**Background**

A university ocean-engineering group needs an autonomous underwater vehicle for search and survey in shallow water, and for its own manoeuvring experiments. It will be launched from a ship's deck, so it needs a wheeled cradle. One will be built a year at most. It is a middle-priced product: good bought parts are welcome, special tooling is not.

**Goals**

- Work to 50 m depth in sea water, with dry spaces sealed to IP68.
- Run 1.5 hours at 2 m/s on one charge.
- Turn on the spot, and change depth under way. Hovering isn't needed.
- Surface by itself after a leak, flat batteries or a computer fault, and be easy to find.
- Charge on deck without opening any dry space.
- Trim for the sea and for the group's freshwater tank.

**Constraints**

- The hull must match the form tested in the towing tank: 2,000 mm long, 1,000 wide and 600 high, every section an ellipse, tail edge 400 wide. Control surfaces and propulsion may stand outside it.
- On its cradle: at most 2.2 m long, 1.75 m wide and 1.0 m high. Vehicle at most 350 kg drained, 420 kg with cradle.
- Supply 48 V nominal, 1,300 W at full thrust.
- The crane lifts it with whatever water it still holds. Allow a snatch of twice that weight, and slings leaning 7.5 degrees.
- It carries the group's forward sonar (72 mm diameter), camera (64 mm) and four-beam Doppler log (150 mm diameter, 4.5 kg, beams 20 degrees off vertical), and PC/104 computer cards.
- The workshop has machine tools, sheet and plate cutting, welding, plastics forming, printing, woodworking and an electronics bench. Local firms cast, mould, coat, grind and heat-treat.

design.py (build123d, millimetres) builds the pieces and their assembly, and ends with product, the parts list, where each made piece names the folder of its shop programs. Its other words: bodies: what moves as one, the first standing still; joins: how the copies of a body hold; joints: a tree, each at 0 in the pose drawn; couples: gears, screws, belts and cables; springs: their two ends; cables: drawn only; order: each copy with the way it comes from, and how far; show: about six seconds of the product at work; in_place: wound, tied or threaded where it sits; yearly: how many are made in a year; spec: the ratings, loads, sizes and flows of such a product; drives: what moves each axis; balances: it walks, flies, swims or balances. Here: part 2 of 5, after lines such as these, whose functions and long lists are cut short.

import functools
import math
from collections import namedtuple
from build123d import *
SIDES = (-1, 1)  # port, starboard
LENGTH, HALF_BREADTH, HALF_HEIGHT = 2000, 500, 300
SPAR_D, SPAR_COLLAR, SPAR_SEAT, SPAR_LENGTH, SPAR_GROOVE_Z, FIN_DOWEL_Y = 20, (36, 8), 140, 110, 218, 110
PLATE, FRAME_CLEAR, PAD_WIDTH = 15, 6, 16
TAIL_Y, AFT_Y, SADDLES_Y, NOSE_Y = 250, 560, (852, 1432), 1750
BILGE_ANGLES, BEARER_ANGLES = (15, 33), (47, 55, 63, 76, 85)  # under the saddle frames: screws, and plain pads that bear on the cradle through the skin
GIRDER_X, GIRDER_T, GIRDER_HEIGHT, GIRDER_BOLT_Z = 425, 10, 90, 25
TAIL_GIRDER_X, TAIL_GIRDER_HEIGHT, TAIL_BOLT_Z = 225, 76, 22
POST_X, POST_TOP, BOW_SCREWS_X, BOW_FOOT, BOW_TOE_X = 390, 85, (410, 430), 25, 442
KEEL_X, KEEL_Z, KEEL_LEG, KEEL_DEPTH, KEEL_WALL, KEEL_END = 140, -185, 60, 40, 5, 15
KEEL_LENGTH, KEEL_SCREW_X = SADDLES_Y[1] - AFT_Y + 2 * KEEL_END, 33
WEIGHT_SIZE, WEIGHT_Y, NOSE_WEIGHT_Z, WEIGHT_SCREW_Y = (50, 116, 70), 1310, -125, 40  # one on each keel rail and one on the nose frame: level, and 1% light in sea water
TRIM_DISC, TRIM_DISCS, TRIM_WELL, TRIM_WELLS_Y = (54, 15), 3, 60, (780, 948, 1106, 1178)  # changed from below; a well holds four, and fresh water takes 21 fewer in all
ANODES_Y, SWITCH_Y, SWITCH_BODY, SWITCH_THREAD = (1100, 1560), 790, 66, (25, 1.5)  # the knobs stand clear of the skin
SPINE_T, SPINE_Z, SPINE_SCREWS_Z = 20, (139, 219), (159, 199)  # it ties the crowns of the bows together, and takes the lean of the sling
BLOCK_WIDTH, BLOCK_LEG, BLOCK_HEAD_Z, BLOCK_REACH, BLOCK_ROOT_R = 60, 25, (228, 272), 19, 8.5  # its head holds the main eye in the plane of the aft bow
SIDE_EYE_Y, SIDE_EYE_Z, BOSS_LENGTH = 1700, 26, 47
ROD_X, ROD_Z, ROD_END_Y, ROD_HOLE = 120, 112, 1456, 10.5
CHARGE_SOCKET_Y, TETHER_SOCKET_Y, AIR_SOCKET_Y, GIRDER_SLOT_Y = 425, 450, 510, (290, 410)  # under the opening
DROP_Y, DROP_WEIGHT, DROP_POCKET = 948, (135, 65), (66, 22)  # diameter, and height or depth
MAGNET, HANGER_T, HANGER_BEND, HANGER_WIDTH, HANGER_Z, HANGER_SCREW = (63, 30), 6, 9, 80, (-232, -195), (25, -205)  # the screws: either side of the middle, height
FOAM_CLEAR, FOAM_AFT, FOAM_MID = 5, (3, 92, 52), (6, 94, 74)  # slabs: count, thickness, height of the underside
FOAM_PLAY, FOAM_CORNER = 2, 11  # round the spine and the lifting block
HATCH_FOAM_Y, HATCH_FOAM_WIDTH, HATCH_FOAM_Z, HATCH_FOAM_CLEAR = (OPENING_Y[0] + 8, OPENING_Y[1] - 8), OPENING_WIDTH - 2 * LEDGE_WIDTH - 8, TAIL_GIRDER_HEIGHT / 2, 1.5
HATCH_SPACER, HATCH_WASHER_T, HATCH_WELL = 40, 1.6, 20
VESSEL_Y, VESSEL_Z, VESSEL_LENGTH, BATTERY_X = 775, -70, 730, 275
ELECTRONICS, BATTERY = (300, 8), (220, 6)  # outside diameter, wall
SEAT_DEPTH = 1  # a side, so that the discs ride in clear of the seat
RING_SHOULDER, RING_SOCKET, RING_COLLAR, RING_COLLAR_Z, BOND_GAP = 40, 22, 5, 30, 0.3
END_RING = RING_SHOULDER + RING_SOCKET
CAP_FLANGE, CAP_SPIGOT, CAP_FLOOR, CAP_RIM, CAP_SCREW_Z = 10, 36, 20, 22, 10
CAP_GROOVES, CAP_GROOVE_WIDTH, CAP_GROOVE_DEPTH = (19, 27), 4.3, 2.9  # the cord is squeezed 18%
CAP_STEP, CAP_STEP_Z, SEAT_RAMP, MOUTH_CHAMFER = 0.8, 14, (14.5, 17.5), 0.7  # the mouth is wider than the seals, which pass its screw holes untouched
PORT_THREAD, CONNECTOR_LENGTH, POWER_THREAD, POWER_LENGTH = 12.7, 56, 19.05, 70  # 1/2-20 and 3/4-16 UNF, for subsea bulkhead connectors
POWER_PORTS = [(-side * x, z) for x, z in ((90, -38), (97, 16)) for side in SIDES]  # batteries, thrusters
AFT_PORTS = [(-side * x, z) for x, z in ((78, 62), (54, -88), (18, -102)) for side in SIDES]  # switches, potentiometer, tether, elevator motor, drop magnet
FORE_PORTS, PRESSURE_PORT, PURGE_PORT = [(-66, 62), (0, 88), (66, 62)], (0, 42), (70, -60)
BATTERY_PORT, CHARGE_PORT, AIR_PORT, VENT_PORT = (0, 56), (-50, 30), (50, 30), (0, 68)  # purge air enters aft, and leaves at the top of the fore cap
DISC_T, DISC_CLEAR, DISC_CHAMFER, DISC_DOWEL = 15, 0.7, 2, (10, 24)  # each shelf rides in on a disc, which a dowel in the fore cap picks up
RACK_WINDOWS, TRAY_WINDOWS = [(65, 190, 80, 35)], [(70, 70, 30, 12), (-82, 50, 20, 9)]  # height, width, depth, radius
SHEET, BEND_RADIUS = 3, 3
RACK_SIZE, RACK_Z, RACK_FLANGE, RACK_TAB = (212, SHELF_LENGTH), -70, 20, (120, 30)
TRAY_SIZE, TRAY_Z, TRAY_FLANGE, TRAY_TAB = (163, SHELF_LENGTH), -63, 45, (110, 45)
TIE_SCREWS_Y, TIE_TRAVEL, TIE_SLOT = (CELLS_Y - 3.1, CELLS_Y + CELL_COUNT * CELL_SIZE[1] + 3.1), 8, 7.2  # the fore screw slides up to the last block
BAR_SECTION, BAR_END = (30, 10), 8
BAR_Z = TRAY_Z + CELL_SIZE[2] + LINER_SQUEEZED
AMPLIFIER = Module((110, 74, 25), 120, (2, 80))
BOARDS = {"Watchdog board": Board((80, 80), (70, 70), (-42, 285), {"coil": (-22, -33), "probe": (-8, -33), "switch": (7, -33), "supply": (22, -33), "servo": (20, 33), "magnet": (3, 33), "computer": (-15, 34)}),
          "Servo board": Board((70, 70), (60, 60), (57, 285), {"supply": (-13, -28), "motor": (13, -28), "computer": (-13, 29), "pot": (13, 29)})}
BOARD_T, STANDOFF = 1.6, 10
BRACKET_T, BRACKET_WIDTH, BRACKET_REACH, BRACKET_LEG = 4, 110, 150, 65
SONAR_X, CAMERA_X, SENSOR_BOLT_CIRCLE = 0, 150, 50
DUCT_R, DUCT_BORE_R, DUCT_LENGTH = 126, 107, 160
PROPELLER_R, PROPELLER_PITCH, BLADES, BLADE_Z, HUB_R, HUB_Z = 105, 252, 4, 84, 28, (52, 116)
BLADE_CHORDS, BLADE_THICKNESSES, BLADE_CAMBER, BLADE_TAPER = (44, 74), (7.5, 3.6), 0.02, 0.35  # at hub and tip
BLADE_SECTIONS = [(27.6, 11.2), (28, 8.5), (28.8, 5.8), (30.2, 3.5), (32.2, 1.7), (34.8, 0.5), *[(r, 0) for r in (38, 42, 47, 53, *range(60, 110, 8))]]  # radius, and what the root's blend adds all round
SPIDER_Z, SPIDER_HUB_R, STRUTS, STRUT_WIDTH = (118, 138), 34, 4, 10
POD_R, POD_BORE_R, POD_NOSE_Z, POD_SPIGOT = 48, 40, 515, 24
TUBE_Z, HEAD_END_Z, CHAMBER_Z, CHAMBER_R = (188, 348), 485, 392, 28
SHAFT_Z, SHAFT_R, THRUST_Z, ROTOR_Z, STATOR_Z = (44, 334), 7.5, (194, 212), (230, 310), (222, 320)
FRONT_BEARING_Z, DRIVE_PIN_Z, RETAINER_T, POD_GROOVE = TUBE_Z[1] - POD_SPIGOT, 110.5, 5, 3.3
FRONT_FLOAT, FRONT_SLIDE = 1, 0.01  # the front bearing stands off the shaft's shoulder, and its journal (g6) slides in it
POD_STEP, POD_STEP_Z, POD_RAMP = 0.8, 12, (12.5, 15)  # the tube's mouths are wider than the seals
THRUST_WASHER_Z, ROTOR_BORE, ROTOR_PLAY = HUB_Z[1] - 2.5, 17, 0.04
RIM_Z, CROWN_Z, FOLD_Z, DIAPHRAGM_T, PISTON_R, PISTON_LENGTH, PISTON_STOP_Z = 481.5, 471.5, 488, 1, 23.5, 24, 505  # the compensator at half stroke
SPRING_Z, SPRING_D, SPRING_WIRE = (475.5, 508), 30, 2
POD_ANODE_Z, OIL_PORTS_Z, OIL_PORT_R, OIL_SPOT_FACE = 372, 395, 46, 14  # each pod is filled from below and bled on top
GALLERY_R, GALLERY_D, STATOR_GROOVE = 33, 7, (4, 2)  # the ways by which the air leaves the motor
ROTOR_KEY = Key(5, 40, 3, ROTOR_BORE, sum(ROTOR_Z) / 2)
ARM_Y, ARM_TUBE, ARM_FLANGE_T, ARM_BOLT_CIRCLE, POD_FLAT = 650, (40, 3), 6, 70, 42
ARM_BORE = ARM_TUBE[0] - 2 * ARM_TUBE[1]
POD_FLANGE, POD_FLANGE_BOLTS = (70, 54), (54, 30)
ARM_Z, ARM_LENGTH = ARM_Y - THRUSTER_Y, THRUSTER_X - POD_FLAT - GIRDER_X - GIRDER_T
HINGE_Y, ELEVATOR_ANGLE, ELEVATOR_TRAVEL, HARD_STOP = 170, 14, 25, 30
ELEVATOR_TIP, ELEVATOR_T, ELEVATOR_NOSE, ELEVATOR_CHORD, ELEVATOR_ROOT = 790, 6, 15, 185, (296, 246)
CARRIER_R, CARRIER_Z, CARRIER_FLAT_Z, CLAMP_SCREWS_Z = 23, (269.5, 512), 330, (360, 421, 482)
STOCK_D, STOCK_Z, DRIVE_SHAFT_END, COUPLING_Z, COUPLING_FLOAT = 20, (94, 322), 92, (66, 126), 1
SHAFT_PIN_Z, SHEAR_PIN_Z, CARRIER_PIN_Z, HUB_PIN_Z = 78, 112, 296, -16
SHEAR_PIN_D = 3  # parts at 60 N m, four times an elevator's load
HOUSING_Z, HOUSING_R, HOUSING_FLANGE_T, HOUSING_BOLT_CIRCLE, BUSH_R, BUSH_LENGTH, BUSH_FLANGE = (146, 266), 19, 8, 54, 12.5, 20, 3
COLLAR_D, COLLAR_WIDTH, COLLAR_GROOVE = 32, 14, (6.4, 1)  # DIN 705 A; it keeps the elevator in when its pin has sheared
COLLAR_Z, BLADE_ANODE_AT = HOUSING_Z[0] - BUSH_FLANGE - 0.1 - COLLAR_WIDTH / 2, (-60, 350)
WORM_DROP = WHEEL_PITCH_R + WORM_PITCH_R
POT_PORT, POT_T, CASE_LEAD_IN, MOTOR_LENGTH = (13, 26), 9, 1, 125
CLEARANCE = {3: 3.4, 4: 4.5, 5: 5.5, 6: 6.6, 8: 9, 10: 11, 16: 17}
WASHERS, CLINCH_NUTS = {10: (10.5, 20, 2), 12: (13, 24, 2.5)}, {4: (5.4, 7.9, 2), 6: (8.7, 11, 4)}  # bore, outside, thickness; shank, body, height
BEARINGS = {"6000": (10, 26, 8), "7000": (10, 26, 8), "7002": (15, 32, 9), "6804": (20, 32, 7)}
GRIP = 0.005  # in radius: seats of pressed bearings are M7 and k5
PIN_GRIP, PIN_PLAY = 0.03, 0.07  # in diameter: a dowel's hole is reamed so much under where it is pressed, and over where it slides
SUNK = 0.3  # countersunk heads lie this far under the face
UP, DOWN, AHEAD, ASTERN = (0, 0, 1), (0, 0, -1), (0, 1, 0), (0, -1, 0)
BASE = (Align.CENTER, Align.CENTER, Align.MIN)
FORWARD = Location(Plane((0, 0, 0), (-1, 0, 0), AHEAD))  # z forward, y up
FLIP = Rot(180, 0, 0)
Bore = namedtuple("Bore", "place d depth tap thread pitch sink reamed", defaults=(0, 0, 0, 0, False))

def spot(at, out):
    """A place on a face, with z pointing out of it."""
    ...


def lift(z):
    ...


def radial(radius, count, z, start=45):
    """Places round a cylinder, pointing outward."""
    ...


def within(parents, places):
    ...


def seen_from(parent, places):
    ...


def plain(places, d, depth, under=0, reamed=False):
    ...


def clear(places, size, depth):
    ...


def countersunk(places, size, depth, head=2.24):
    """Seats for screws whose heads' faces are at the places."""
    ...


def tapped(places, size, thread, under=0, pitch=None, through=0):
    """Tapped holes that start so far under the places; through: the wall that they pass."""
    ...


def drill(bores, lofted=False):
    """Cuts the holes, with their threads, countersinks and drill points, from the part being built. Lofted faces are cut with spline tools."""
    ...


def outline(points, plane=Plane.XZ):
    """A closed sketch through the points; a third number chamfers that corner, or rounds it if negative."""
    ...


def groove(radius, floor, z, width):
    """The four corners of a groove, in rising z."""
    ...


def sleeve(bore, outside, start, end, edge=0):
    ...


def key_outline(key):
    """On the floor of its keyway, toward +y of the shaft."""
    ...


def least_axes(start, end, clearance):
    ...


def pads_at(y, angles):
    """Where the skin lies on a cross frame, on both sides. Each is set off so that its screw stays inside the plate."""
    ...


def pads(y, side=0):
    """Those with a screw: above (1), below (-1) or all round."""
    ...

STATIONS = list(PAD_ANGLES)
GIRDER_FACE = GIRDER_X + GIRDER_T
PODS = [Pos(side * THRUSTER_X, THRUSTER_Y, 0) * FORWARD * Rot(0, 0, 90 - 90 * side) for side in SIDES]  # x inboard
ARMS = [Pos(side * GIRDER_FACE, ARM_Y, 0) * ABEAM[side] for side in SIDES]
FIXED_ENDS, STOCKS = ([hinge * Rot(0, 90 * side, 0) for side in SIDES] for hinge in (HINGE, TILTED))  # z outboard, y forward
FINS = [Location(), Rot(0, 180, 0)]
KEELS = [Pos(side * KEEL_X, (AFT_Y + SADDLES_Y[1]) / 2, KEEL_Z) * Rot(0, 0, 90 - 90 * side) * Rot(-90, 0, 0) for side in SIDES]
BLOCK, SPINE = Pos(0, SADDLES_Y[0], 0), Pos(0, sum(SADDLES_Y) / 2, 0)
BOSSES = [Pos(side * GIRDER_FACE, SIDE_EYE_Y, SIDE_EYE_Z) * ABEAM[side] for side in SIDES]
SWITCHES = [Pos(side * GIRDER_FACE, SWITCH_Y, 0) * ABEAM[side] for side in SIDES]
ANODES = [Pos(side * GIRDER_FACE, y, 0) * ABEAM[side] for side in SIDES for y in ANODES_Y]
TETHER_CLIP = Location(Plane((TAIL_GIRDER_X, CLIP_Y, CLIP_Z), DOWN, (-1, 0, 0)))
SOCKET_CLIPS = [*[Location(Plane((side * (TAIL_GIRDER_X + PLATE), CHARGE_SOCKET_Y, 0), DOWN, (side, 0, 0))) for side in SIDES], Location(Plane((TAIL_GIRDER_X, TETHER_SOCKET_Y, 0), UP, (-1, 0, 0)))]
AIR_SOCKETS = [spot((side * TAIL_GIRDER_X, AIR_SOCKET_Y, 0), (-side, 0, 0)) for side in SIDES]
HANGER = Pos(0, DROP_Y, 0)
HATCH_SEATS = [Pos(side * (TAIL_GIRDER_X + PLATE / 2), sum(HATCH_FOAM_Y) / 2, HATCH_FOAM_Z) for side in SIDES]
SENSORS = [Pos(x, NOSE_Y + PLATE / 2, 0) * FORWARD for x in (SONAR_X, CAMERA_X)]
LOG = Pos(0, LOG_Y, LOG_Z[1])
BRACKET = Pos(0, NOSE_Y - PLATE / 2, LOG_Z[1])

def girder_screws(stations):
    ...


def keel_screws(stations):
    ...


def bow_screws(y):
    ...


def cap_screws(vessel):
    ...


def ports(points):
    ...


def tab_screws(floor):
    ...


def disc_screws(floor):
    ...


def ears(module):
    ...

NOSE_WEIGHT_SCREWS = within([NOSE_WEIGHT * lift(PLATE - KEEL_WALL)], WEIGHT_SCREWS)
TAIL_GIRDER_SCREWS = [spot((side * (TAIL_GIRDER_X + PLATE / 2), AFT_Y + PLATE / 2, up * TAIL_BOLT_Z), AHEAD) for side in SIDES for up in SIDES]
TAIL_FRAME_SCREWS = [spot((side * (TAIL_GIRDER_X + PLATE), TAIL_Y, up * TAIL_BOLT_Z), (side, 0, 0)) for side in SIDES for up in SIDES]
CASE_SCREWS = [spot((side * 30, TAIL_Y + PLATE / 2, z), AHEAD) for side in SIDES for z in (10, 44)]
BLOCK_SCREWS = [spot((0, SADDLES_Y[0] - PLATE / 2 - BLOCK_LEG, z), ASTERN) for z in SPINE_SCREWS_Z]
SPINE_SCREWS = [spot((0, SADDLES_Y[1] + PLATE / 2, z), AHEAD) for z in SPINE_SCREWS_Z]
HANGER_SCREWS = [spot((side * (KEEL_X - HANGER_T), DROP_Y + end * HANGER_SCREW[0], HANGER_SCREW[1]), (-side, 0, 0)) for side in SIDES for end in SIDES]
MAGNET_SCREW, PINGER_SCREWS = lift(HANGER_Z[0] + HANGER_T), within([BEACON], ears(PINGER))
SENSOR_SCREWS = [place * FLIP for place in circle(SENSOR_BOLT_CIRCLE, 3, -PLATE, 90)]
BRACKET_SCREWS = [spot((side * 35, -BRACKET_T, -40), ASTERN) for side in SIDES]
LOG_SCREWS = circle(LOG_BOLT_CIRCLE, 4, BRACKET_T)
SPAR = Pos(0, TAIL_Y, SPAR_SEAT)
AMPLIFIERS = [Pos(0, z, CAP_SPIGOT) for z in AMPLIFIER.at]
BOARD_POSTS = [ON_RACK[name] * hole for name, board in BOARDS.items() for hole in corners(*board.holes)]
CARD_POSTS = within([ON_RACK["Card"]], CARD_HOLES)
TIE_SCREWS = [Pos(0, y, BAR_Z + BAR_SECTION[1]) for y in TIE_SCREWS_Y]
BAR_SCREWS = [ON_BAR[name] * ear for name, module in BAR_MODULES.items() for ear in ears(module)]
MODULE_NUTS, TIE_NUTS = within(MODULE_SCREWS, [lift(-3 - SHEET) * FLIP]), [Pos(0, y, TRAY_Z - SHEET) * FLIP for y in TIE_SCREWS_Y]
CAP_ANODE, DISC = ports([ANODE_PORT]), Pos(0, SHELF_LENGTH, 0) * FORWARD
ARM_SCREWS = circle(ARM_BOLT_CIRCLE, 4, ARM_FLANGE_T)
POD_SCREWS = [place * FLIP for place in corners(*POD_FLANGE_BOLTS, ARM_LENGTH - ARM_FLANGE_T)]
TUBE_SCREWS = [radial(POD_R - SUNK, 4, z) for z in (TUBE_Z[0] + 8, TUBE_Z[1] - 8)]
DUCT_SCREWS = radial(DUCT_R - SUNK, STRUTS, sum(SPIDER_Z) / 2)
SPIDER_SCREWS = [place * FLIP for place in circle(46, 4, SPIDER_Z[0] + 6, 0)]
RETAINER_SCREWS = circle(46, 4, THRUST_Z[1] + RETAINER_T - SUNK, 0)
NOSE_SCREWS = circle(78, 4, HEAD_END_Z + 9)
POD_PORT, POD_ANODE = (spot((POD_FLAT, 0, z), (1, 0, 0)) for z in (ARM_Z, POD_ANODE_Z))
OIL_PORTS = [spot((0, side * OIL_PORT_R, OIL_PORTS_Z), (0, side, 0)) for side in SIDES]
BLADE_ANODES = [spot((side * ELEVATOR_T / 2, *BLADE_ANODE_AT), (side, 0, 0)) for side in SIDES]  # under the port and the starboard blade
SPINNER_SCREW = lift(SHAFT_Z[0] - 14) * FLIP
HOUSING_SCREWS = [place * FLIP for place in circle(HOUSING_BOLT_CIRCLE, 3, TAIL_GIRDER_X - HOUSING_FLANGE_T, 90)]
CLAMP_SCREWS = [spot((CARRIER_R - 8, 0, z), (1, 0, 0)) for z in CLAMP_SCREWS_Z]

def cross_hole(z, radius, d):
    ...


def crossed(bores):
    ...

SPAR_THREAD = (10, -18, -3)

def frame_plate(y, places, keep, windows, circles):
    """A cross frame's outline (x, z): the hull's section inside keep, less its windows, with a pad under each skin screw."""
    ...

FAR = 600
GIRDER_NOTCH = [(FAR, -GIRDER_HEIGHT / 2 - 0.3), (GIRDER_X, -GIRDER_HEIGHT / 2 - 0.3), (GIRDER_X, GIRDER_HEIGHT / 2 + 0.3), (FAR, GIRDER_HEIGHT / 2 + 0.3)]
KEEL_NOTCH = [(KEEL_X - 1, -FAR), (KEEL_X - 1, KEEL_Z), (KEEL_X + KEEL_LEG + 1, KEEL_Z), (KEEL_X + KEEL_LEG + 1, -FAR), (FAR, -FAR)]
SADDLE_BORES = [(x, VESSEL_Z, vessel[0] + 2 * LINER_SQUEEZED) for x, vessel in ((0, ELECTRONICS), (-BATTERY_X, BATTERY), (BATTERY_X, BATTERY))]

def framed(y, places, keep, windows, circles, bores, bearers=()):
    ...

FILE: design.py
def rod_holes(y):
    return clear([spot((side * ROD_X, y + PLATE / 2, ROD_Z), AHEAD) for side in SIDES], 10, PLATE)


def saddle_frame(y):
    keep = [*KEEL_NOTCH, *GIRDER_NOTCH, (FAR, POST_TOP), (POST_X, POST_TOP), (POST_X, VESSEL_Z - 35)]
    bores = tapped(girder_screws([y]), 8, 17, GIRDER_T) + tapped(keel_screws([y]), 6, 13, KEEL_WALL) + tapped(bow_screws(y), 8, 17, BOW_FOOT)
    return framed(y, [p for p in pads(y) if p.position.Z < POST_TOP], keep, [], SADDLE_BORES, bores, pads_at(y, [-angle for angle in BEARER_ANGLES]))


def bow(y, windows, bores):
    """It seats on the saddle frame's posts, with the liners squeezed."""
    ledge, neck = POST_TOP + BOW_FOOT, POST_X + 10
    keep = [(POST_X - 25, VESSEL_Z + 80), (POST_X - 25, POST_TOP), (BOW_TOE_X, POST_TOP), (BOW_TOE_X, ledge), (neck, ledge), (neck, FAR)]
    return framed(y, [p for p in pads(y) if p.position.Z > POST_TOP], keep, [(235, 135, 160, 100, 35), *windows], SADDLE_BORES, bores + rod_holes(y) + clear(bow_screws(y), 8, BOW_FOOT))


BLOCK_NOTCH = (0, SPINE_Z[1] + 50, BLOCK_WIDTH + 10, 100, 8)
FRAMES = {
    "Tail frame": framed(TAIL_Y, pads(TAIL_Y), [(TAIL_GIRDER_X, -SPAR_SEAT), (TAIL_GIRDER_X, SPAR_SEAT)], [(125, 0, 120, 160, 30)], [(0, -WORM_DROP, 92), (*POT_PORT, 26)],
                         tapped(TAIL_FRAME_SCREWS, 8, 17, PLATE) + clear(CASE_SCREWS, 8, PLATE) + tapped(within(FINS, [SPAR]), SPAR_THREAD[0], 21)),
    "Aft frame": framed(AFT_Y, pads(AFT_Y), [*KEEL_NOTCH, *GIRDER_NOTCH, (FAR, FAR)], [(0, -35, 400, 220, 40), (325, 0, 110, 160, 30), (0, 170, 260, 55, 25)], [],
                        tapped(girder_screws([AFT_Y]), 8, 17, GIRDER_T) + tapped(keel_screws([AFT_Y]), 6, 13, KEEL_WALL) + clear(TAIL_GIRDER_SCREWS, 8, PLATE) + rod_holes(AFT_Y)),
    "Aft saddle frame": saddle_frame(SADDLES_Y[0]),
    "Fore saddle frame": saddle_frame(SADDLES_Y[1]),
    "Aft bow": bow(SADDLES_Y[0], [BLOCK_NOTCH], clear(within(BLOCK_SCREWS, [lift(-BLOCK_LEG)]), 10, PLATE)),
    "Fore bow": bow(SADDLES_Y[1], [], clear(SPINE_SCREWS, 10, PLATE)),
    "Nose frame": framed(NOSE_Y, pads(NOSE_Y), [(FAR, -FAR), *GIRDER_NOTCH, (FAR, FAR)], [(0, 98, 490, 90, 30), (160, -98, 170, 90, 30), (320, 0, 110, 160, 30)],
                         [(x, 0, 24) for x in (SONAR_X, CAMERA_X)],
                         tapped(girder_screws([NOSE_Y]), 8, 17, GIRDER_T) + clear(within(SENSORS, SENSOR_SCREWS) + NOSE_WEIGHT_SCREWS, 6, PLATE) + tapped(within([BRACKET], BRACKET_SCREWS), 6, 0, BRACKET_T, through=PLATE)
                         + tapped(PINGER_SCREWS, 4, 0, 3, through=PLATE)),
}


def frame_sketch(f):
    return Plane.XZ * frame_plate(f.y, f.pads, f.keep, f.windows, f.circles)


def frame(name):
    with BuildPart() as part:
        extrude(frame_sketch(FRAMES[name]), PLATE / 2, both=True)
        with Locations(FRAMES[name].pads):
            Box(PAD_WIDTH + 2, 3 * PLATE, 20, align=BASE, mode=Mode.SUBTRACT)
        drill(FRAMES[name].bores)
    return part.part


def make_tail_frame():
    return frame("Tail frame")


def make_aft_frame():
    return frame("Aft frame")


def make_aft_saddle_frame():
    return frame("Aft saddle frame")


def make_fore_saddle_frame():
    return frame("Fore saddle frame")


def make_aft_bow():
    return frame("Aft bow")


def make_fore_bow():
    return frame("Fore bow")


def make_nose_frame():
    return frame("Nose frame")


GIRDERS = [Pos(side * (GIRDER_X + GIRDER_T / 2), 0, 0) for side in SIDES]
GIRDER_BORES = [b._replace(place=GIRDERS[1].inverse() * b.place) for b in (
    clear(girder_screws(STATIONS[1:])[8:], 8, GIRDER_T) + tapped(within(ARMS[1:], ARM_SCREWS), 8, 0, ARM_FLANGE_T, through=GIRDER_T) + plain(ARMS[1:], ARM_BORE, GIRDER_T + 1)
    + tapped(SWITCHES[1:], SWITCH_THREAD[0], 0, pitch=SWITCH_THREAD[1], through=GIRDER_T) + tapped(ANODES[2:], 6, 0, through=GIRDER_T) + clear(BOSSES[1:], 16, GIRDER_T))]


def side_girder_sketch():
    start, end = AFT_Y - PLATE / 2 - 4, NOSE_Y + PLATE / 2 + 4
    return outline([(y, up * GIRDER_HEIGHT / 2, -4) for y, up in ((start, -1), (end, -1), (end, 1), (start, 1))], Plane.YZ)


def make_side_girder():
    with BuildPart() as part:
        extrude(side_girder_sketch(), GIRDER_T / 2, both=True)
        drill(GIRDER_BORES)
    return part.part


TAIL_GIRDER_BORES = [b._replace(place=FIXED_ENDS[1].inverse() * b.place) for b in (
    clear(TAIL_FRAME_SCREWS[2:], 8, PLATE) + tapped(TAIL_GIRDER_SCREWS[2:], 8, 17, PLATE) + tapped(within(FIXED_ENDS[1:], HOUSING_SCREWS), 5, 0, HOUSING_FLANGE_T, through=PLATE)
    + tapped([HATCH_SEATS[1], Rot(0, 180, 0) * HATCH_SEATS[0]], 6, 11) + tapped([TETHER_CLIP, *SOCKET_CLIPS[1:]], 5, 0, through=PLATE)  # a seat in either edge, so that one girder serves either side
    + tapped(AIR_SOCKETS[1:], PORT_THREAD, 0, through=PLATE))]


def tail_girder_sketch():
    with BuildSketch() as sketch:
        Circle(TAIL_GIRDER_HEIGHT / 2)
        Rectangle(TAIL_GIRDER_HEIGHT, AFT_Y - PLATE / 2 - HINGE_Y, align=(Align.CENTER, Align.MIN))
        with Locations((0, sum(GIRDER_SLOT_Y) / 2 - HINGE_Y)):
            SlotOverall(GIRDER_SLOT_Y[1] - GIRDER_SLOT_Y[0], 34, rotation=90, mode=Mode.SUBTRACT)
    return lift(TAIL_GIRDER_X) * sketch.sketch


def make_tail_girder():
    with BuildPart() as part:
        extrude(tail_girder_sketch(), PLATE)
        with Locations(lift(TAIL_GIRDER_X)):
            Cylinder(HOUSING_R, PLATE, align=BASE, mode=Mode.SUBTRACT)
        drill(TAIL_GIRDER_BORES)
    return part.part


def keel_holes(stations, at=(KEEL_SCREW_X, KEEL_WALL), out=AHEAD):
    """Drilled from both ends, so that one rail serves either side."""
    return [spot((*at, z), out) for z in sorted({side * (y - KEELS[0].position.Y) for y in stations for side in SIDES})]


KEEL_BORES = (clear(keel_holes([AFT_Y, *SADDLES_Y, *(WEIGHT_Y + side * WEIGHT_SCREW_Y for side in SIDES)]), 6, KEEL_WALL)
              + plain(keel_holes(TRIM_WELLS_Y) + keel_holes([DROP_Y + end * HANGER_SCREW[0] for end in SIDES], (0, KEEL_Z - HANGER_SCREW[1]), (-1, 0, 0)), CLINCH_NUTS[6][0], KEEL_WALL + 1))


def make_keel_rail():
    with BuildPart() as part:
        extrude(outline([(0, 0), (KEEL_LEG, 0), (KEEL_LEG, KEEL_WALL), (KEEL_WALL, KEEL_WALL), (KEEL_WALL, KEEL_DEPTH), (0, KEEL_DEPTH)], Plane.XY), KEEL_LENGTH / 2, both=True)
        drill(KEEL_BORES)
    return part.part


BLOCK_BORES = clear(seen_from(BLOCK, BLOCK_SCREWS), 10, BLOCK_LEG) + tapped([lift(BLOCK_HEAD_Z[1])], 16, 30)


def lifting_block_sketch():
    back, (chin, top) = -PLATE / 2 - BLOCK_LEG, BLOCK_HEAD_Z
    return outline([(back, SPINE_Z[0]), (-PLATE / 2, SPINE_Z[0]), (-PLATE / 2, chin, -BLOCK_ROOT_R), (BLOCK_REACH, chin), (BLOCK_REACH, top), (back, top, 10)], Plane.YZ)


def make_lifting_block():
    """Its leg is bolted through the aft bow into the spine."""
    with BuildPart() as part:
        extrude(lifting_block_sketch(), BLOCK_WIDTH / 2, both=True)
        drill(BLOCK_BORES)
    return part.part


SPINE_BORES = tapped(seen_from(SPINE, within(BLOCK_SCREWS, [lift(-BLOCK_LEG)]) + SPINE_SCREWS), 10, 23, PLATE)


def make_spine():
    with BuildPart() as part:
        with Locations(lift(SPINE_Z[0])):
            Box(SPINE_T, SADDLES_Y[1] - SADDLES_Y[0] - PLATE, SPINE_Z[1] - SPINE_Z[0], align=BASE)
        drill(SPINE_BORES)
    return part.part


BOSS_BORES = tapped([lift(BOSS_LENGTH)], 16, 0, through=BOSS_LENGTH)


def make_lifting_boss():
    with BuildPart() as part:
        revolve(sleeve(0, 38, 0, BOSS_LENGTH, 1), Axis.Z)
        drill(BOSS_BORES)
    return part.part


LOG_ON_BRACKET = BRACKET.inverse() * LOG
BRACKET_BORES = clear(BRACKET_SCREWS, 6, BRACKET_T) + clear(within([LOG_ON_BRACKET], LOG_SCREWS), 6, BRACKET_T) + plain([LOG_ON_BRACKET * lift(BRACKET_T)], 25, BRACKET_T + 1)


def make_log_bracket():
    t = BRACKET_T
    with BuildPart() as part:
        extrude(outline([(-BRACKET_REACH, 0), (-t, 0, -t), (-t, t - BRACKET_LEG), (0, t - BRACKET_LEG), (0, t, -2 * t), (-BRACKET_REACH, t)], Plane.YZ), BRACKET_WIDTH / 2, both=True)
        drill(BRACKET_BORES)
    return part.part


HANGER_BORES = clear(seen_from(HANGER, HANGER_SCREWS), 6, HANGER_T) + clear([MAGNET_SCREW], 8, HANGER_T)


def make_magnet_hanger():
    """It spans the keel rails under the electronics vessel."""
    t, (floor, top) = HANGER_T, HANGER_Z
    side = [(KEEL_X, floor, -HANGER_BEND - t), (KEEL_X, top), (KEEL_X - t, top), (KEEL_X - t, floor + t, -HANGER_BEND)]
    with BuildPart() as part:
        extrude(outline(side + [(-x, *rest) for x, *rest in side[::-1]]), HANGER_WIDTH / 2, both=True)
        drill(HANGER_BORES)
    return part.part


def make_drop_weight():
    """The magnet holds the floor of its pocket, whose zinc keeps it from sticking. On deck a transit screw goes through it into the magnet."""
    (r, top), (pocket, floor), hole = (DROP_WEIGHT[0] / 2, DROP_WEIGHT[1]), (DROP_POCKET[0] / 2, DROP_WEIGHT[1] - DROP_POCKET[1]), CLEARANCE[8] / 2
    with BuildPart() as part:
        revolve(outline([(hole, 0), (r, 0, 10), (r, top, 2), (pocket, top, 2), (pocket, floor), (hole, floor)]), Axis.Z)
    return part.part


# ---------------------------------------------------------------- buoyancy foam

def foam_sketch(start, end, bottom, slot):
    """slot: the width of what lies in its crown."""
    with BuildSketch() as sketch:
        Ellipse(*least_axes(start, end, FOAM_CLEAR))
        with Locations((0, bottom)):
            Rectangle(2 * GIRDER_FACE, HALF_HEIGHT, align=(Align.CENTER, Align.MIN), mode=Mode.INTERSECT)
        with Locations((0, VESSEL_Z)):
            Circle(ELECTRONICS[0] / 2 + RING_COLLAR + 3, mode=Mode.SUBTRACT)
        with Locations((0, SPINE_Z[0] - FOAM_CORNER)):
            RectangleRounded(slot + 2 * FOAM_PLAY, HALF_HEIGHT, FOAM_CORNER, align=(Align.CENTER, Align.MIN), mode=Mode.SUBTRACT)
    return sketch.sketch


def foam_bores(thickness):
    return plain([Pos(side * ROD_X, ROD_Z, thickness) for side in SIDES], ROD_HOLE, thickness + 1)


def foam_slab(sketch, thickness):
    with BuildPart() as part:
        extrude(sketch, thickness)
        drill(foam_bores(thickness))
    return part.part


def make_aft_foam():
    return foam_slab(foam_sketch(AFT_Y, SADDLES_Y[0], FOAM_AFT[2], BLOCK_WIDTH), FOAM_AFT[1])


def make_mid_foam():
    return foam_slab(foam_sketch(*SADDLES_Y, FOAM_MID[2], SPINE_T), FOAM_MID[1])


HATCH_FOAM_AXES = [least_axes(y, y, HATCH_FOAM_CLEAR) for y in HATCH_FOAM_Y]
HATCH_WELLS, HATCH_FOAM_BORES = within(HATCH_SEATS, [lift(HATCH_SPACER)]), plain(within(HATCH_SEATS, [FLIP]), ROD_HOLE, HATCH_SPACER + 1)


def make_hatch_foam():
    with BuildPart() as part:
        for y, axes in zip(HATCH_FOAM_Y, HATCH_FOAM_AXES):
            with BuildSketch(Plane.XZ.offset(-y)):
                Ellipse(*axes)
        loft(ruled=True)
        with Locations(lift(HATCH_FOAM_Z)):
            Box(HATCH_FOAM_WIDTH, LENGTH, HALF_HEIGHT, align=BASE, mode=Mode.INTERSECT)
        with Locations(HATCH_WELLS):
            Cylinder(HATCH_WELL / 2, HALF_HEIGHT, align=BASE, mode=Mode.SUBTRACT)
        drill(HATCH_FOAM_BORES)
    return part.part


# ---------------------------------------------------------------- pressure vessels

def seat_radius(vessel):
    return vessel[0] / 2 - vessel[1] + SEAT_DEPTH


def ring_bores(vessel):
    return clear(cap_screws(vessel), 5, vessel[1])


def tube_mouth(vessel):
    """From the end inward: the lead-in, the mouth, the ramp that squeezes the seals, and their seat."""
    seat = seat_radius(vessel)
    return [(seat + CAP_STEP + MOUTH_CHAMFER, 0), (seat + CAP_STEP, 2 * MOUTH_CHAMFER), (seat + CAP_STEP, SEAT_RAMP[0]), (seat, SEAT_RAMP[1]), (seat, RING_SHOULDER)]


def vessel_tube(vessel):
    with BuildPart() as part:
        revolve(sleeve(vessel[0] - 2 * vessel[1], vessel[0], RING_SHOULDER, VESSEL_LENGTH - RING_SHOULDER), Axis.Z)
    return part.part


def end_ring(vessel):
    outside, socket, collar = (vessel[0] / 2 + more for more in (0, BOND_GAP, RING_COLLAR))
    with BuildPart() as part:
        revolve(outline([(outside, 0), (outside, RING_COLLAR_Z), (collar, RING_COLLAR_Z), (collar, END_RING), (socket, END_RING, 1), (socket, RING_SHOULDER), *tube_mouth(vessel)[::-1]]), Axis.Z)
        drill(ring_bores(vessel))
    return part.part


def make_electronics_ring():
    return end_ring(ELECTRONICS)


def make_battery_ring():
    return end_ring(BATTERY)


def make_electronics_tube():
    return vessel_tube(ELECTRONICS)


def make_battery_tube():
    return vessel_tube(BATTERY)


def cap_bores(vessel, points, power, blind):
    return (tapped(cap_screws(vessel), 5, 14, vessel[1] - SEAT_DEPTH - CAP_STEP + 0.1) + tapped(ports(points), PORT_THREAD, 0, through=CAP_FLOOR)
            + tapped(ports(power), POWER_THREAD, 0, through=CAP_FLOOR) + tapped(CAP_ANODE, 6, 10) + blind)


def tab_holes(floor):
    return tapped(seen_from(Pos(0, -CAP_SPIGOT, 0) * FORWARD, tab_screws(floor)), 5, 11, SHEET)


DOWEL_HOLE = plain([lift(CAP_SPIGOT)], DISC_DOWEL[0] - PIN_GRIP, DISC_DOWEL[1] / 2 + 1, reamed=True)
CAP_BORES = {"Electronics aft cap": cap_bores(ELECTRONICS, AFT_PORTS, POWER_PORTS, tab_holes(RACK_Z) + tapped(within(AMPLIFIERS, ears(AMPLIFIER)), 4, 9, 3)),
             "Electronics fore cap": cap_bores(ELECTRONICS, [*FORE_PORTS, PRESSURE_PORT, PURGE_PORT], [], DOWEL_HOLE),
             "Battery aft cap": cap_bores(BATTERY, [CHARGE_PORT, AIR_PORT], [BATTERY_PORT], tab_holes(TRAY_Z)),
             "Battery fore cap": cap_bores(BATTERY, [VENT_PORT], [], DOWEL_HOLE)}


def end_cap(vessel, bores):
    """Dished from outside, so that the rim shields the connectors. The screws lie outside both seals."""
    seat, floor = seat_radius(vessel), CAP_SPIGOT - CAP_FLOOR
    spigot, dish = seat - 0.1, vessel[0] / 2 - vessel[1] - CAP_RIM
    grooves = [p for z in CAP_GROOVES for p in groove(spigot, seat - CAP_GROOVE_DEPTH, z, CAP_GROOVE_WIDTH)]
    with BuildPart() as part:
        revolve(outline([(0, floor), (dish, floor), (dish, -CAP_FLANGE), (vessel[0] / 2, -CAP_FLANGE), (vessel[0] / 2, 0), (spigot + CAP_STEP, 0), (spigot + CAP_STEP, CAP_STEP_Z), (spigot, CAP_STEP_Z),
                         *grooves, (spigot, CAP_SPIGOT, 1), (0, CAP_SPIGOT)]), Axis.Z)
        drill(bores)
    return part.part


def make_electronics_aft_cap():
    return end_cap(ELECTRONICS, CAP_BORES["Electronics aft cap"])


def make_electronics_fore_cap():
    return end_cap(ELECTRONICS, CAP_BORES["Electronics fore cap"])


def make_battery_aft_cap():
    return end_cap(BATTERY, CAP_BORES["Battery aft cap"])


def make_battery_fore_cap():
    return end_cap(BATTERY, CAP_BORES["Battery fore cap"])


def shelf(size, floor, flange, tab, bores):
    """A channel with its floor's top at that height; a negative flange points down. One tab is screwed to the aft cap, the other to the disc."""
    half, bend = size[0] / 2, BEND_RADIUS + SHEET
    near, far = (floor, floor - SHEET) if flange > 0 else (floor - SHEET, floor)
    side = [(half, far, -bend), (half, near + flange), (half - SHEET, near + flange), (half - SHEET, near, -BEND_RADIUS)]
    end = [(0, floor - SHEET, -bend), (0, floor + tab[1]), (SHEET, floor + tab[1]), (SHEET, floor, -BEND_RADIUS)]
    with BuildPart() as part:
        extrude(outline(side + [(-x, *rest) for x, *rest in side[::-1]], Plane.XZ.offset(-bend)), size[1] - 2 * bend, dir=AHEAD)
        extrude(outline(end + [(size[1] - y, *rest) for y, *rest in end[::-1]], Plane.YZ), tab[0] / 2, both=True)
        drill(bores + clear(tab_screws(floor) + disc_screws(floor), 5, SHEET))
    return part.part


RACK_BORES = (plain(MODULE_NUTS, CLINCH_NUTS[4][0], SHEET + 1) + tapped(CARD_POSTS, 3, 0, through=SHEET) + plain(BOARD_POSTS, 4.2, SHEET + 1)
              + plain([Pos(0, 50, RACK_Z)], 24, SHEET + 1))
TRAY_BORES = clear(TIE_NUTS[:1], 6, SHEET)
BAR_BORES = clear(TIE_SCREWS[:1], 6, BAR_SECTION[1]) + tapped(BAR_SCREWS, 4, 0, 3, through=BAR_SECTION[1])


def tie_slot():
    with BuildSketch() as sketch:
        with Locations((0, TIE_SCREWS_Y[1])):
            SlotCenterToCenter(2 * TIE_TRAVEL, TIE_SLOT, rotation=90)
    return sketch.sketch


def make_board_rack():
    return shelf(RACK_SIZE, RACK_Z, -RACK_FLANGE, RACK_TAB, RACK_BORES)


def make_battery_tray():
    with BuildPart() as part:
        add(shelf(TRAY_SIZE, TRAY_Z, TRAY_FLANGE, TRAY_TAB, TRAY_BORES))
        extrude(tie_slot(), TRAY_Z - 2 * SHEET, mode=Mode.SUBTRACT)
    return part.part


def battery_bar_sketch():
    start, end = TIE_SCREWS_Y[0] - BAR_END, TIE_SCREWS_Y[1] + TIE_TRAVEL + 2 * BAR_END
    with BuildSketch() as sketch:
        with Locations((0, (start + end) / 2)):
            RectangleRounded(BAR_SECTION[0], end - start, 3)
        add(tie_slot(), mode=Mode.SUBTRACT)
    return lift(BAR_Z) * sketch.sketch


def make_battery_bar():
    with BuildPart() as part:
        extrude(battery_bar_sketch(), BAR_SECTION[1])
        drill(BAR_BORES)
    return part.part


def disc_radius(vessel):
    return vessel[0] / 2 - vessel[1] - DISC_CLEAR


def disc_bores(floor):
    return tapped(seen_from(DISC, disc_screws(floor)), 5, 0, SHEET, through=DISC_T) + [Bore(lift(DISC_T), DISC_DOWEL[0] + 0.1, DISC_T + 1, sink=DISC_DOWEL[0] + 4)]


def disc_windows(windows):
    with BuildSketch() as sketch:
        for height, *size in windows:
            with Locations((0, height)):
                RectangleRounded(*size)
    return sketch.sketch


def support_disc(vessel, floor, windows):
    """It keeps the shelf's metal off the bore and the seal seat."""
    with BuildPart() as part:
        revolve(outline([(0, 0), (disc_radius(vessel), 0), (disc_radius(vessel), DISC_T, DISC_CHAMFER), (0, DISC_T)]), Axis.Z)
        extrude(disc_windows(windows), DISC_T, mode=Mode.SUBTRACT)
        drill(disc_bores(floor))
    return part.part


def make_rack_disc():
    return support_disc(ELECTRONICS, RACK_Z, RACK_WINDOWS)


def make_tray_disc():
    return support_disc(BATTERY, TRAY_Z, TRAY_WINDOWS)


def circuit_board(board):
    with BuildPart() as part:
        Box(*board.size, BOARD_T, align=BASE)
        with GridLocations(*board.holes, 2, 2):
            Hole(1.6)
    return part.part


def make_watchdog_board():
    return circuit_board(BOARDS["Watchdog board"])


def make_servo_board():
    return circuit_board(BOARDS["Servo board"])


# ---------------------------------------------------------------- thrusters

def make_arm_tube():
    with BuildPart() as part:
        revolve(sleeve(ARM_BORE, ARM_TUBE[0], 1, ARM_LENGTH - 1), Axis.Z)
    return part.part


def make_arm_root_flange():
    with BuildPart() as part:
        Cylinder(GIRDER_HEIGHT / 2, ARM_FLANGE_T, align=BASE)
        Hole(ARM_TUBE[0] / 2 + 0.1)
        with Locations(ARM_SCREWS):
            Hole(CLEARANCE[8] / 2)
    return part.part


def make_arm_pod_flange():
    with BuildPart() as part:
        with BuildSketch():
            RectangleRounded(*POD_FLANGE, 6)
        extrude(amount=ARM_FLANGE_T)
        Hole(ARM_TUBE[0] / 2 + 0.1)
        with GridLocations(*POD_FLANGE_BOLTS, 2, 2):
            Hole(CLEARANCE[6] / 2)
    return part.part


DUCT_BORES = countersunk(DUCT_SCREWS, 5, DUCT_R - DUCT_BORE_R)


def make_duct():
    """An accelerating nozzle: bell mouth, parallel throat and a slight diffuser."""
    with BuildPart() as part:
        revolve(outline([(111, 0, -3), (119, 0, -3), (DUCT_R, 105, -300), (DUCT_R, DUCT_LENGTH, -5), (116, DUCT_LENGTH, -5), (DUCT_BORE_R, 143, -15), (DUCT_BORE_R, 50, -200)]), Axis.Z)
        drill(DUCT_BORES)
    return part.part


BUSH_SEAT_R, WET_BUSH_LENGTH = 11, 16
SPIDER_BORES = clear(SPIDER_SCREWS, 5, 14) + tapped(DUCT_SCREWS, 5, 13, DUCT_R - SUNK - DUCT_BORE_R + 0.1)


def make_duct_spider():
    with BuildPart() as part:
        with BuildSketch(Plane.XY.offset(SPIDER_Z[0])) as sketch:
            with PolarLocations(0, STRUTS, 45):
                Rectangle(DUCT_R, STRUT_WIDTH, align=(Align.MIN, Align.CENTER))
            Circle(SPIDER_HUB_R)
            fillet([v for v in sketch.vertices() if math.hypot(v.X, v.Y) < SPIDER_HUB_R + 1 and min(abs(v.X), abs(v.Y)) > 1], 8)
            Circle(DUCT_BORE_R - 0.1, mode=Mode.INTERSECT)
        extrude(amount=SPIDER_Z[1] - SPIDER_Z[0])
        revolve(outline([(0, SPIDER_Z[0]), (9, SPIDER_Z[0]), (9, SPIDER_Z[1] - WET_BUSH_LENGTH), (BUSH_SEAT_R, SPIDER_Z[1] - WET_BUSH_LENGTH), (BUSH_SEAT_R, SPIDER_Z[1]), (0, SPIDER_Z[1])]), Axis.Z, mode=Mode.SUBTRACT)
        with Locations(SPIDER_SCREWS):
            Cylinder(5, 6, align=BASE, mode=Mode.SUBTRACT)
        drill(SPIDER_BORES)
    return part.part


def make_wet_bush():
    with BuildPart() as part:
        revolve(sleeve(2 * SHAFT_R + 0.3, 2 * BUSH_SEAT_R + 0.08, SPIDER_Z[1] - WET_BUSH_LENGTH, SPIDER_Z[1] - 0.3, 0.5), Axis.Z)
    return part.part


SPIGOT_R, POD_GROOVE_R = POD_BORE_R - 0.05, POD_BORE_R - 2
STEP_R = SPIGOT_R + POD_STEP
POD_GROOVES_Z = (TUBE_Z[0] + 16, TUBE_Z[1] - 16 - POD_GROOVE)
CONE_BORES = tapped(TUBE_SCREWS[0], 5, 11, POD_R - SUNK - STEP_R) + tapped(SPIDER_SCREWS, 5, 13, 14) + tapped(RETAINER_SCREWS, 4, 9, RETAINER_T - SUNK)


def make_output_cone():
    with BuildPart() as part:
        revolve(outline([(13, SPIDER_Z[1], 0.5), (SPIDER_HUB_R, SPIDER_Z[1]), (POD_R, 174, -30), (POD_R, TUBE_Z[0]), (STEP_R, TUBE_Z[0]), (STEP_R, TUBE_Z[0] + POD_STEP_Z), (SPIGOT_R, TUBE_Z[0] + POD_STEP_Z),
                         *groove(SPIGOT_R, POD_GROOVE_R, POD_GROOVES_Z[0], POD_GROOVE), (SPIGOT_R, THRUST_Z[1], 1), (16, THRUST_Z[1], 0.5), (16, THRUST_Z[0]), (13, THRUST_Z[0])]), Axis.Z)
        drill(CONE_BORES)
    return part.part


RETAINER_BORES = countersunk(RETAINER_SCREWS, 4, RETAINER_T)


def make_bearing_retainer():
    with BuildPart() as part:
        revolve(sleeve(25, 60, THRUST_Z[1], THRUST_Z[1] + RETAINER_T), Axis.Z)
        drill(RETAINER_BORES)
    return part.part


MOTOR_TUBE_BORES = countersunk(sum(TUBE_SCREWS, []), 5, POD_R - POD_BORE_R)

def make_motor_tube():
    half = [(POD_R, 0, 0.4), (POD_BORE_R + POD_STEP, 0, 0.7), (POD_BORE_R + POD_STEP, POD_RAMP[0]), (POD_BORE_R, POD_RAMP[1])]
    with BuildPart() as part:
        revolve(outline([(r, TUBE_Z[0] + z, *edge) for r, z, *edge in half[::-1]] + [(r, TUBE_Z[1] - z, *edge) for r, z, *edge in half]), Axis.Z)
        drill(MOTOR_TUBE_BORES)
    return part.part


POD_FLAT_Z = (POD_ANODE_Z - 17, ARM_Z + POD_FLANGE[0] / 2 + 1)
HEAD_BORES = (tapped(TUBE_SCREWS[1], 5, 11, POD_R - SUNK - STEP_R) + tapped(NOSE_SCREWS, 5, 13, 9) + plain([Pos(22, 0, FRONT_BEARING_Z) * FLIP], 10, CHAMBER_Z - FRONT_BEARING_Z + 1)
              + tapped(seen_from(PODS[1], within(ARMS[1:], POD_SCREWS)), 6, 11.5, ARM_FLANGE_T) + tapped([POD_PORT], POWER_THREAD, 0, through=16)
              + plain([Pos(0, side * GALLERY_R, FRONT_BEARING_Z) * FLIP for side in SIDES], GALLERY_D, OIL_PORTS_Z - FRONT_BEARING_Z - 2)
              + tapped(OIL_PORTS, 6, 12, through=OIL_PORT_R - CHAMBER_R) + tapped([POD_ANODE], 5, 8))


def make_pod_head():
    """Front bearing, wiring chamber and the seat of the compensator. It has an oil port above and one below, so that it serves either side."""
    with BuildPart() as part:
        revolve(outline([(13 - GRIP, FRONT_BEARING_Z, 0.5), (SPIGOT_R, FRONT_BEARING_Z, 1), *groove(SPIGOT_R, POD_GROOVE_R, POD_GROOVES_Z[1], POD_GROOVE),
                         (SPIGOT_R, TUBE_Z[1] - POD_STEP_Z), (STEP_R, TUBE_Z[1] - POD_STEP_Z), (STEP_R, TUBE_Z[1]), (POD_R, TUBE_Z[1]), (POD_R, HEAD_END_Z, 0.4),
                         (33, HEAD_END_Z, 0.5), (33, RIM_Z), (CHAMBER_R, RIM_Z), (CHAMBER_R, CHAMBER_Z), (10, CHAMBER_Z), (10, FRONT_BEARING_Z + 9), (13 - GRIP, FRONT_BEARING_Z + 9)]), Axis.Z)
        with Locations((POD_FLAT, 0, POD_FLAT_Z[0])):
            Box(POD_R, 2 * POD_R, POD_FLAT_Z[1] - POD_FLAT_Z[0], align=(Align.MIN, Align.CENTER, Align.MIN), mode=Mode.SUBTRACT)
        with Locations(OIL_PORTS):
            Cylinder(OIL_SPOT_FACE / 2, POD_R, align=BASE, mode=Mode.SUBTRACT)
        drill(HEAD_BORES)
    return part.part


NOSE_BORES = clear(NOSE_SCREWS, 5, 9)


def make_nose_cap():
    """The diaphragm rolls in its bore. The sea enters by the hole in its tip, where the piston's depth shows how much oil is in reserve."""
    recess = SPRING_D / 2 + 1
    with BuildPart() as part:
        revolve(outline([(CHAMBER_R, RIM_Z + 2, -0.8), (32.9, RIM_Z + 2), (32.9, HEAD_END_Z), (POD_R, HEAD_END_Z), (POD_R, POD_NOSE_Z, -24), (3, POD_NOSE_Z), (3, SPRING_Z[1]), (recess, SPRING_Z[1]),
                         (recess, PISTON_STOP_Z), (CHAMBER_R, PISTON_STOP_Z)]), Axis.Z)
        with Locations(NOSE_SCREWS):
            Cylinder(5, 30, align=BASE, mode=Mode.SUBTRACT)
        drill(NOSE_BORES)
    return part.part


def make_compensator_piston():
    """It carries the diaphragm's crown and wall, and seats the spring: 8.5 of stroke either way hold 35 mL of oil."""
    crown, pocket = CROWN_Z + DIAPHRAGM_T, SPRING_D / 2 + 1
    with BuildPart() as part:
        revolve(outline([(0, crown), (PISTON_R, crown, -2), (PISTON_R, crown + PISTON_LENGTH, 0.5), (pocket, crown + PISTON_LENGTH, 0.5), (pocket, SPRING_Z[0]), (0, SPRING_Z[0])]), Axis.Z)
    return part.part


def make_compensator_spring():
    with BuildPart() as part:
        revolve(sleeve(SPRING_D - 2 * SPRING_WIRE, SPRING_D, 0, SPRING_Z[1] - SPRING_Z[0]), Axis.Z)
    return part.part


PROPELLER_SHAFT_BORES = cross_hole(DRIVE_PIN_Z, 6, 5 - PIN_GRIP) + tapped([lift(SHAFT_Z[0]) * FLIP], 6, 14)
GROUND_SEATS = [(SHAFT_R + GRIP, HUB_Z[1], THRUST_Z[1]), ((ROTOR_BORE - ROTOR_PLAY) / 2, *ROTOR_Z), ((BEARINGS["6000"][0] - FRONT_SLIDE) / 2, FRONT_BEARING_Z, SHAFT_Z[1])]  # radius, from, to


def propeller_shaft_section(stock=0):
    """stock: what is left on the seats to be ground."""
    seat, (journal, rotor, front) = 5.98, (r + stock for r, *_ in GROUND_SEATS)
    return outline([(0, SHAFT_Z[0]), (seat, SHAFT_Z[0], 0.5), (seat, HUB_Z[1]), (journal, HUB_Z[1], 0.5 + stock), *groove(journal, 7.15, THRUST_Z[0] - 1.1, 1.1), (journal, THRUST_Z[1]), (9.75, THRUST_Z[1]),
                    (9.75, ROTOR_Z[0]), (rotor, ROTOR_Z[0]), (rotor, ROTOR_Z[1], 0.5 + stock), (7, ROTOR_Z[1]), (7, FRONT_BEARING_Z), (front, FRONT_BEARING_Z), (front, SHAFT_Z[1], 0.5 + stock), (0, SHAFT_Z[1])])


def make_propeller_shaft():
    with BuildPart() as part:
        revolve(propeller_shaft_section(), Axis.Z)
        extrude(key_outline(ROTOR_KEY), ROTOR_KEY.width, mode=Mode.SUBTRACT)
        drill(PROPELLER_SHAFT_BORES)
    return part.part


def blade_section(radius, blend):
    """A cambered foil with a round nose and a fine tail, wrapped on its cylinder at the pitch angle."""
    chord, thickness = (hub + (tip - hub) * (radius - HUB_R) / (PROPELLER_R - HUB_R) for hub, tip in (BLADE_CHORDS, BLADE_THICKNESSES))
    pitch, points = math.degrees(math.atan2(PROPELLER_PITCH, 2 * math.pi * radius)), []
    for c, s in ((math.cos(math.radians(turn)), math.sin(math.radians(turn))) for turn in range(90, 450, 15)):
        flat = Vector(0, -(chord / 2 + blend) * c, (thickness / 2 * (1 + BLADE_TAPER * c) + blend + BLADE_CAMBER * chord * s) * s).rotate(Axis.X, -pitch)
        points.append(Vector(radius, 0, BLADE_Z + flat.Z).rotate(Axis.Z, 45 + math.degrees(flat.Y / radius)))
    return Wire([Edge.make_spline(points, periodic=True, parameters=list(range(len(points) + 1)))])


def blade_face():
    return Shell.make_loft([blade_section(*section) for section in BLADE_SECTIONS]).face()


def hub_section():
    """With the recess for the thrust washer."""
    recess = WASHERS[12][1] / 2 + 0.3
    return [(HUB_R, HUB_Z[1], 0.5), (recess, HUB_Z[1]), (recess, THRUST_WASHER_Z), (6, THRUST_WASHER_Z, 0.5), (6, HUB_Z[0]), (HUB_R, HUB_Z[0], 0.5)]


def pin_slot():
    with BuildSketch(Plane.XY.offset(DRIVE_PIN_Z - 3)) as sketch:
        SlotOverall(36, 5.1)
    return sketch.sketch


def make_port_propeller():
    """Wide-tipped blades of constant pitch, blended into the hub. The slot in the hub takes the drive pin."""
    blade = min(ring(2 * HUB_R - 0.6, 2 * PROPELLER_R, *HUB_Z).solid().split(blade_face(), Keep.ALL), key=lambda solid: solid.volume)
    with BuildPart() as part:
        revolve(outline(hub_section()), Axis.Z)
        with PolarLocations(0, BLADES):
            add(blade)
        extrude(pin_slot(), HUB_Z[1] - DRIVE_PIN_Z + 3, mode=Mode.SUBTRACT)
    return part.part


def make_starboard_propeller():
    with BuildPart() as part:
        add(mirror(make_port_propeller(), Plane.XZ, mode=Mode.PRIVATE))
    return part.part


def make_spinner():
    """Its screw clamps the propeller's hub against the thrust washer."""
    tip, floor, seat, back = 18, SHAFT_Z[0] - 1, SPINNER_SCREW.position.Z, HUB_Z[0]
    with BuildPart() as part:
        revolve(outline([(5.5, tip), (12, tip, -4), (HUB_R - 0.5, HUB_Z[0] - 8, -10), (HUB_R - 0.5, back), (6.05, back, 0.5), (6.05, floor), (3.3, floor), (3.3, seat), (5.5, seat)]), Axis.Z)
    return part.part


# ---------------------------------------------------------------- elevators and their drive

ELEVATOR_BORES = clear([Pos(ELEVATOR_T / 2, 0, z) * Rot(0, 90, 0) for z in CLAMP_SCREWS_Z], 6, ELEVATOR_T) + tapped(BLADE_ANODES[1:], 5, 0, through=ELEVATOR_T)


def make_elevator():
    """Its root follows the hull's taper."""
    heel, tail = -CARRIER_R - 3, ELEVATOR_NOSE - ELEVATOR_CHORD
    with BuildPart() as part:
        extrude(outline([(ELEVATOR_NOSE, CARRIER_FLAT_Z + 1), (ELEVATOR_NOSE, ELEVATOR_TIP, -6), (tail, ELEVATOR_TIP, -6), (tail, ELEVATOR_ROOT[1], -4), (heel, ELEVATOR_ROOT[0], -4), (heel, CARRIER_FLAT_Z + 1, -2)], Plane.YZ),
                ELEVATOR_T / 2, both=True)
        drill(ELEVATOR_BORES)
    return part.part


CARRIER_BORES = cross_hole(CARRIER_PIN_Z, CARRIER_R, 5 - PIN_GRIP) + tapped(CLAMP_SCREWS, 6, 13.5, CARRIER_R - 8 + ELEVATOR_T / 2)


def make_elevator_carrier():
    with BuildPart() as part:
        revolve(outline([(STOCK_D / 2, CARRIER_Z[0], 0.5), (CARRIER_R, CARRIER_Z[0], 1), (CARRIER_R, CARRIER_Z[1], 2), (0, CARRIER_Z[1]), (0, STOCK_Z[1] + 1), (STOCK_D / 2, STOCK_Z[1] + 1)]), Axis.Z)
        with Locations((-ELEVATOR_T / 2, 0, CARRIER_FLAT_Z)):
            Box(2 * CARRIER_R, 4 * CARRIER_R, CARRIER_Z[1], align=(Align.MIN, Align.CENTER, Align.MIN), mode=Mode.SUBTRACT)
        drill(CARRIER_BORES)
    return part.part


CLAMP_BORES = clear(CLAMP_SCREWS, 6, CARRIER_R - 8 - ELEVATOR_T / 2)


def make_clamp_bar():
    with BuildPart() as part:
        revolve(outline([(0, CARRIER_FLAT_Z + 1), (CARRIER_R, CARRIER_FLAT_Z + 1), (CARRIER_R, CARRIER_Z[1], 2), (0, CARRIER_Z[1])]), Axis.Z)
        split(bisect_by=Plane.YZ.offset(ELEVATOR_T / 2))
        with Locations(CLAMP_SCREWS):
            Cylinder(5.5, 10, align=BASE, mode=Mode.SUBTRACT)
        drill(CLAMP_BORES)
    return part.part


STOCK_BORES = crossed(cross_hole(SHEAR_PIN_Z, STOCK_D / 2, SHEAR_PIN_D + PIN_PLAY)) + cross_hole(CARRIER_PIN_Z, STOCK_D / 2, 5)


def make_elevator_stock():
    r, (width, depth) = (STOCK_D - 0.03) / 2, COLLAR_GROOVE  # 20 f7
    with BuildPart() as part:
        revolve(outline([(0, STOCK_Z[0]), (r, STOCK_Z[0], 1), *groove(r, STOCK_D / 2 - depth, COLLAR_Z - width / 2, width), (r, STOCK_Z[1], 1), (0, STOCK_Z[1])]), Axis.Z)
        drill(STOCK_BORES)
    return part.part


COUPLING_BORES = cross_hole(SHAFT_PIN_Z, 16, 5 - PIN_GRIP) + plain(radial(16, 2, SHEAR_PIN_Z, 90), SHEAR_PIN_D - PIN_GRIP, 8, reamed=True)


def make_shear_coupling():
    """It floats on two pins at right angles, which are tight in it and slide in shaft and stock: these may lie 1 out of line either way."""
    bore = STOCK_D / 2 + COUPLING_FLOAT
    with BuildPart() as part:
        revolve(outline([(bore, COUPLING_Z[0], 0.5), (16, COUPLING_Z[0], 0.5), (16, COUPLING_Z[1], 0.5), (bore, COUPLING_Z[1], 0.5)]), Axis.Z)
        drill(COUPLING_BORES)
    return part.part


HOUSING_BORES = clear(HOUSING_SCREWS, 5, HOUSING_FLANGE_T)
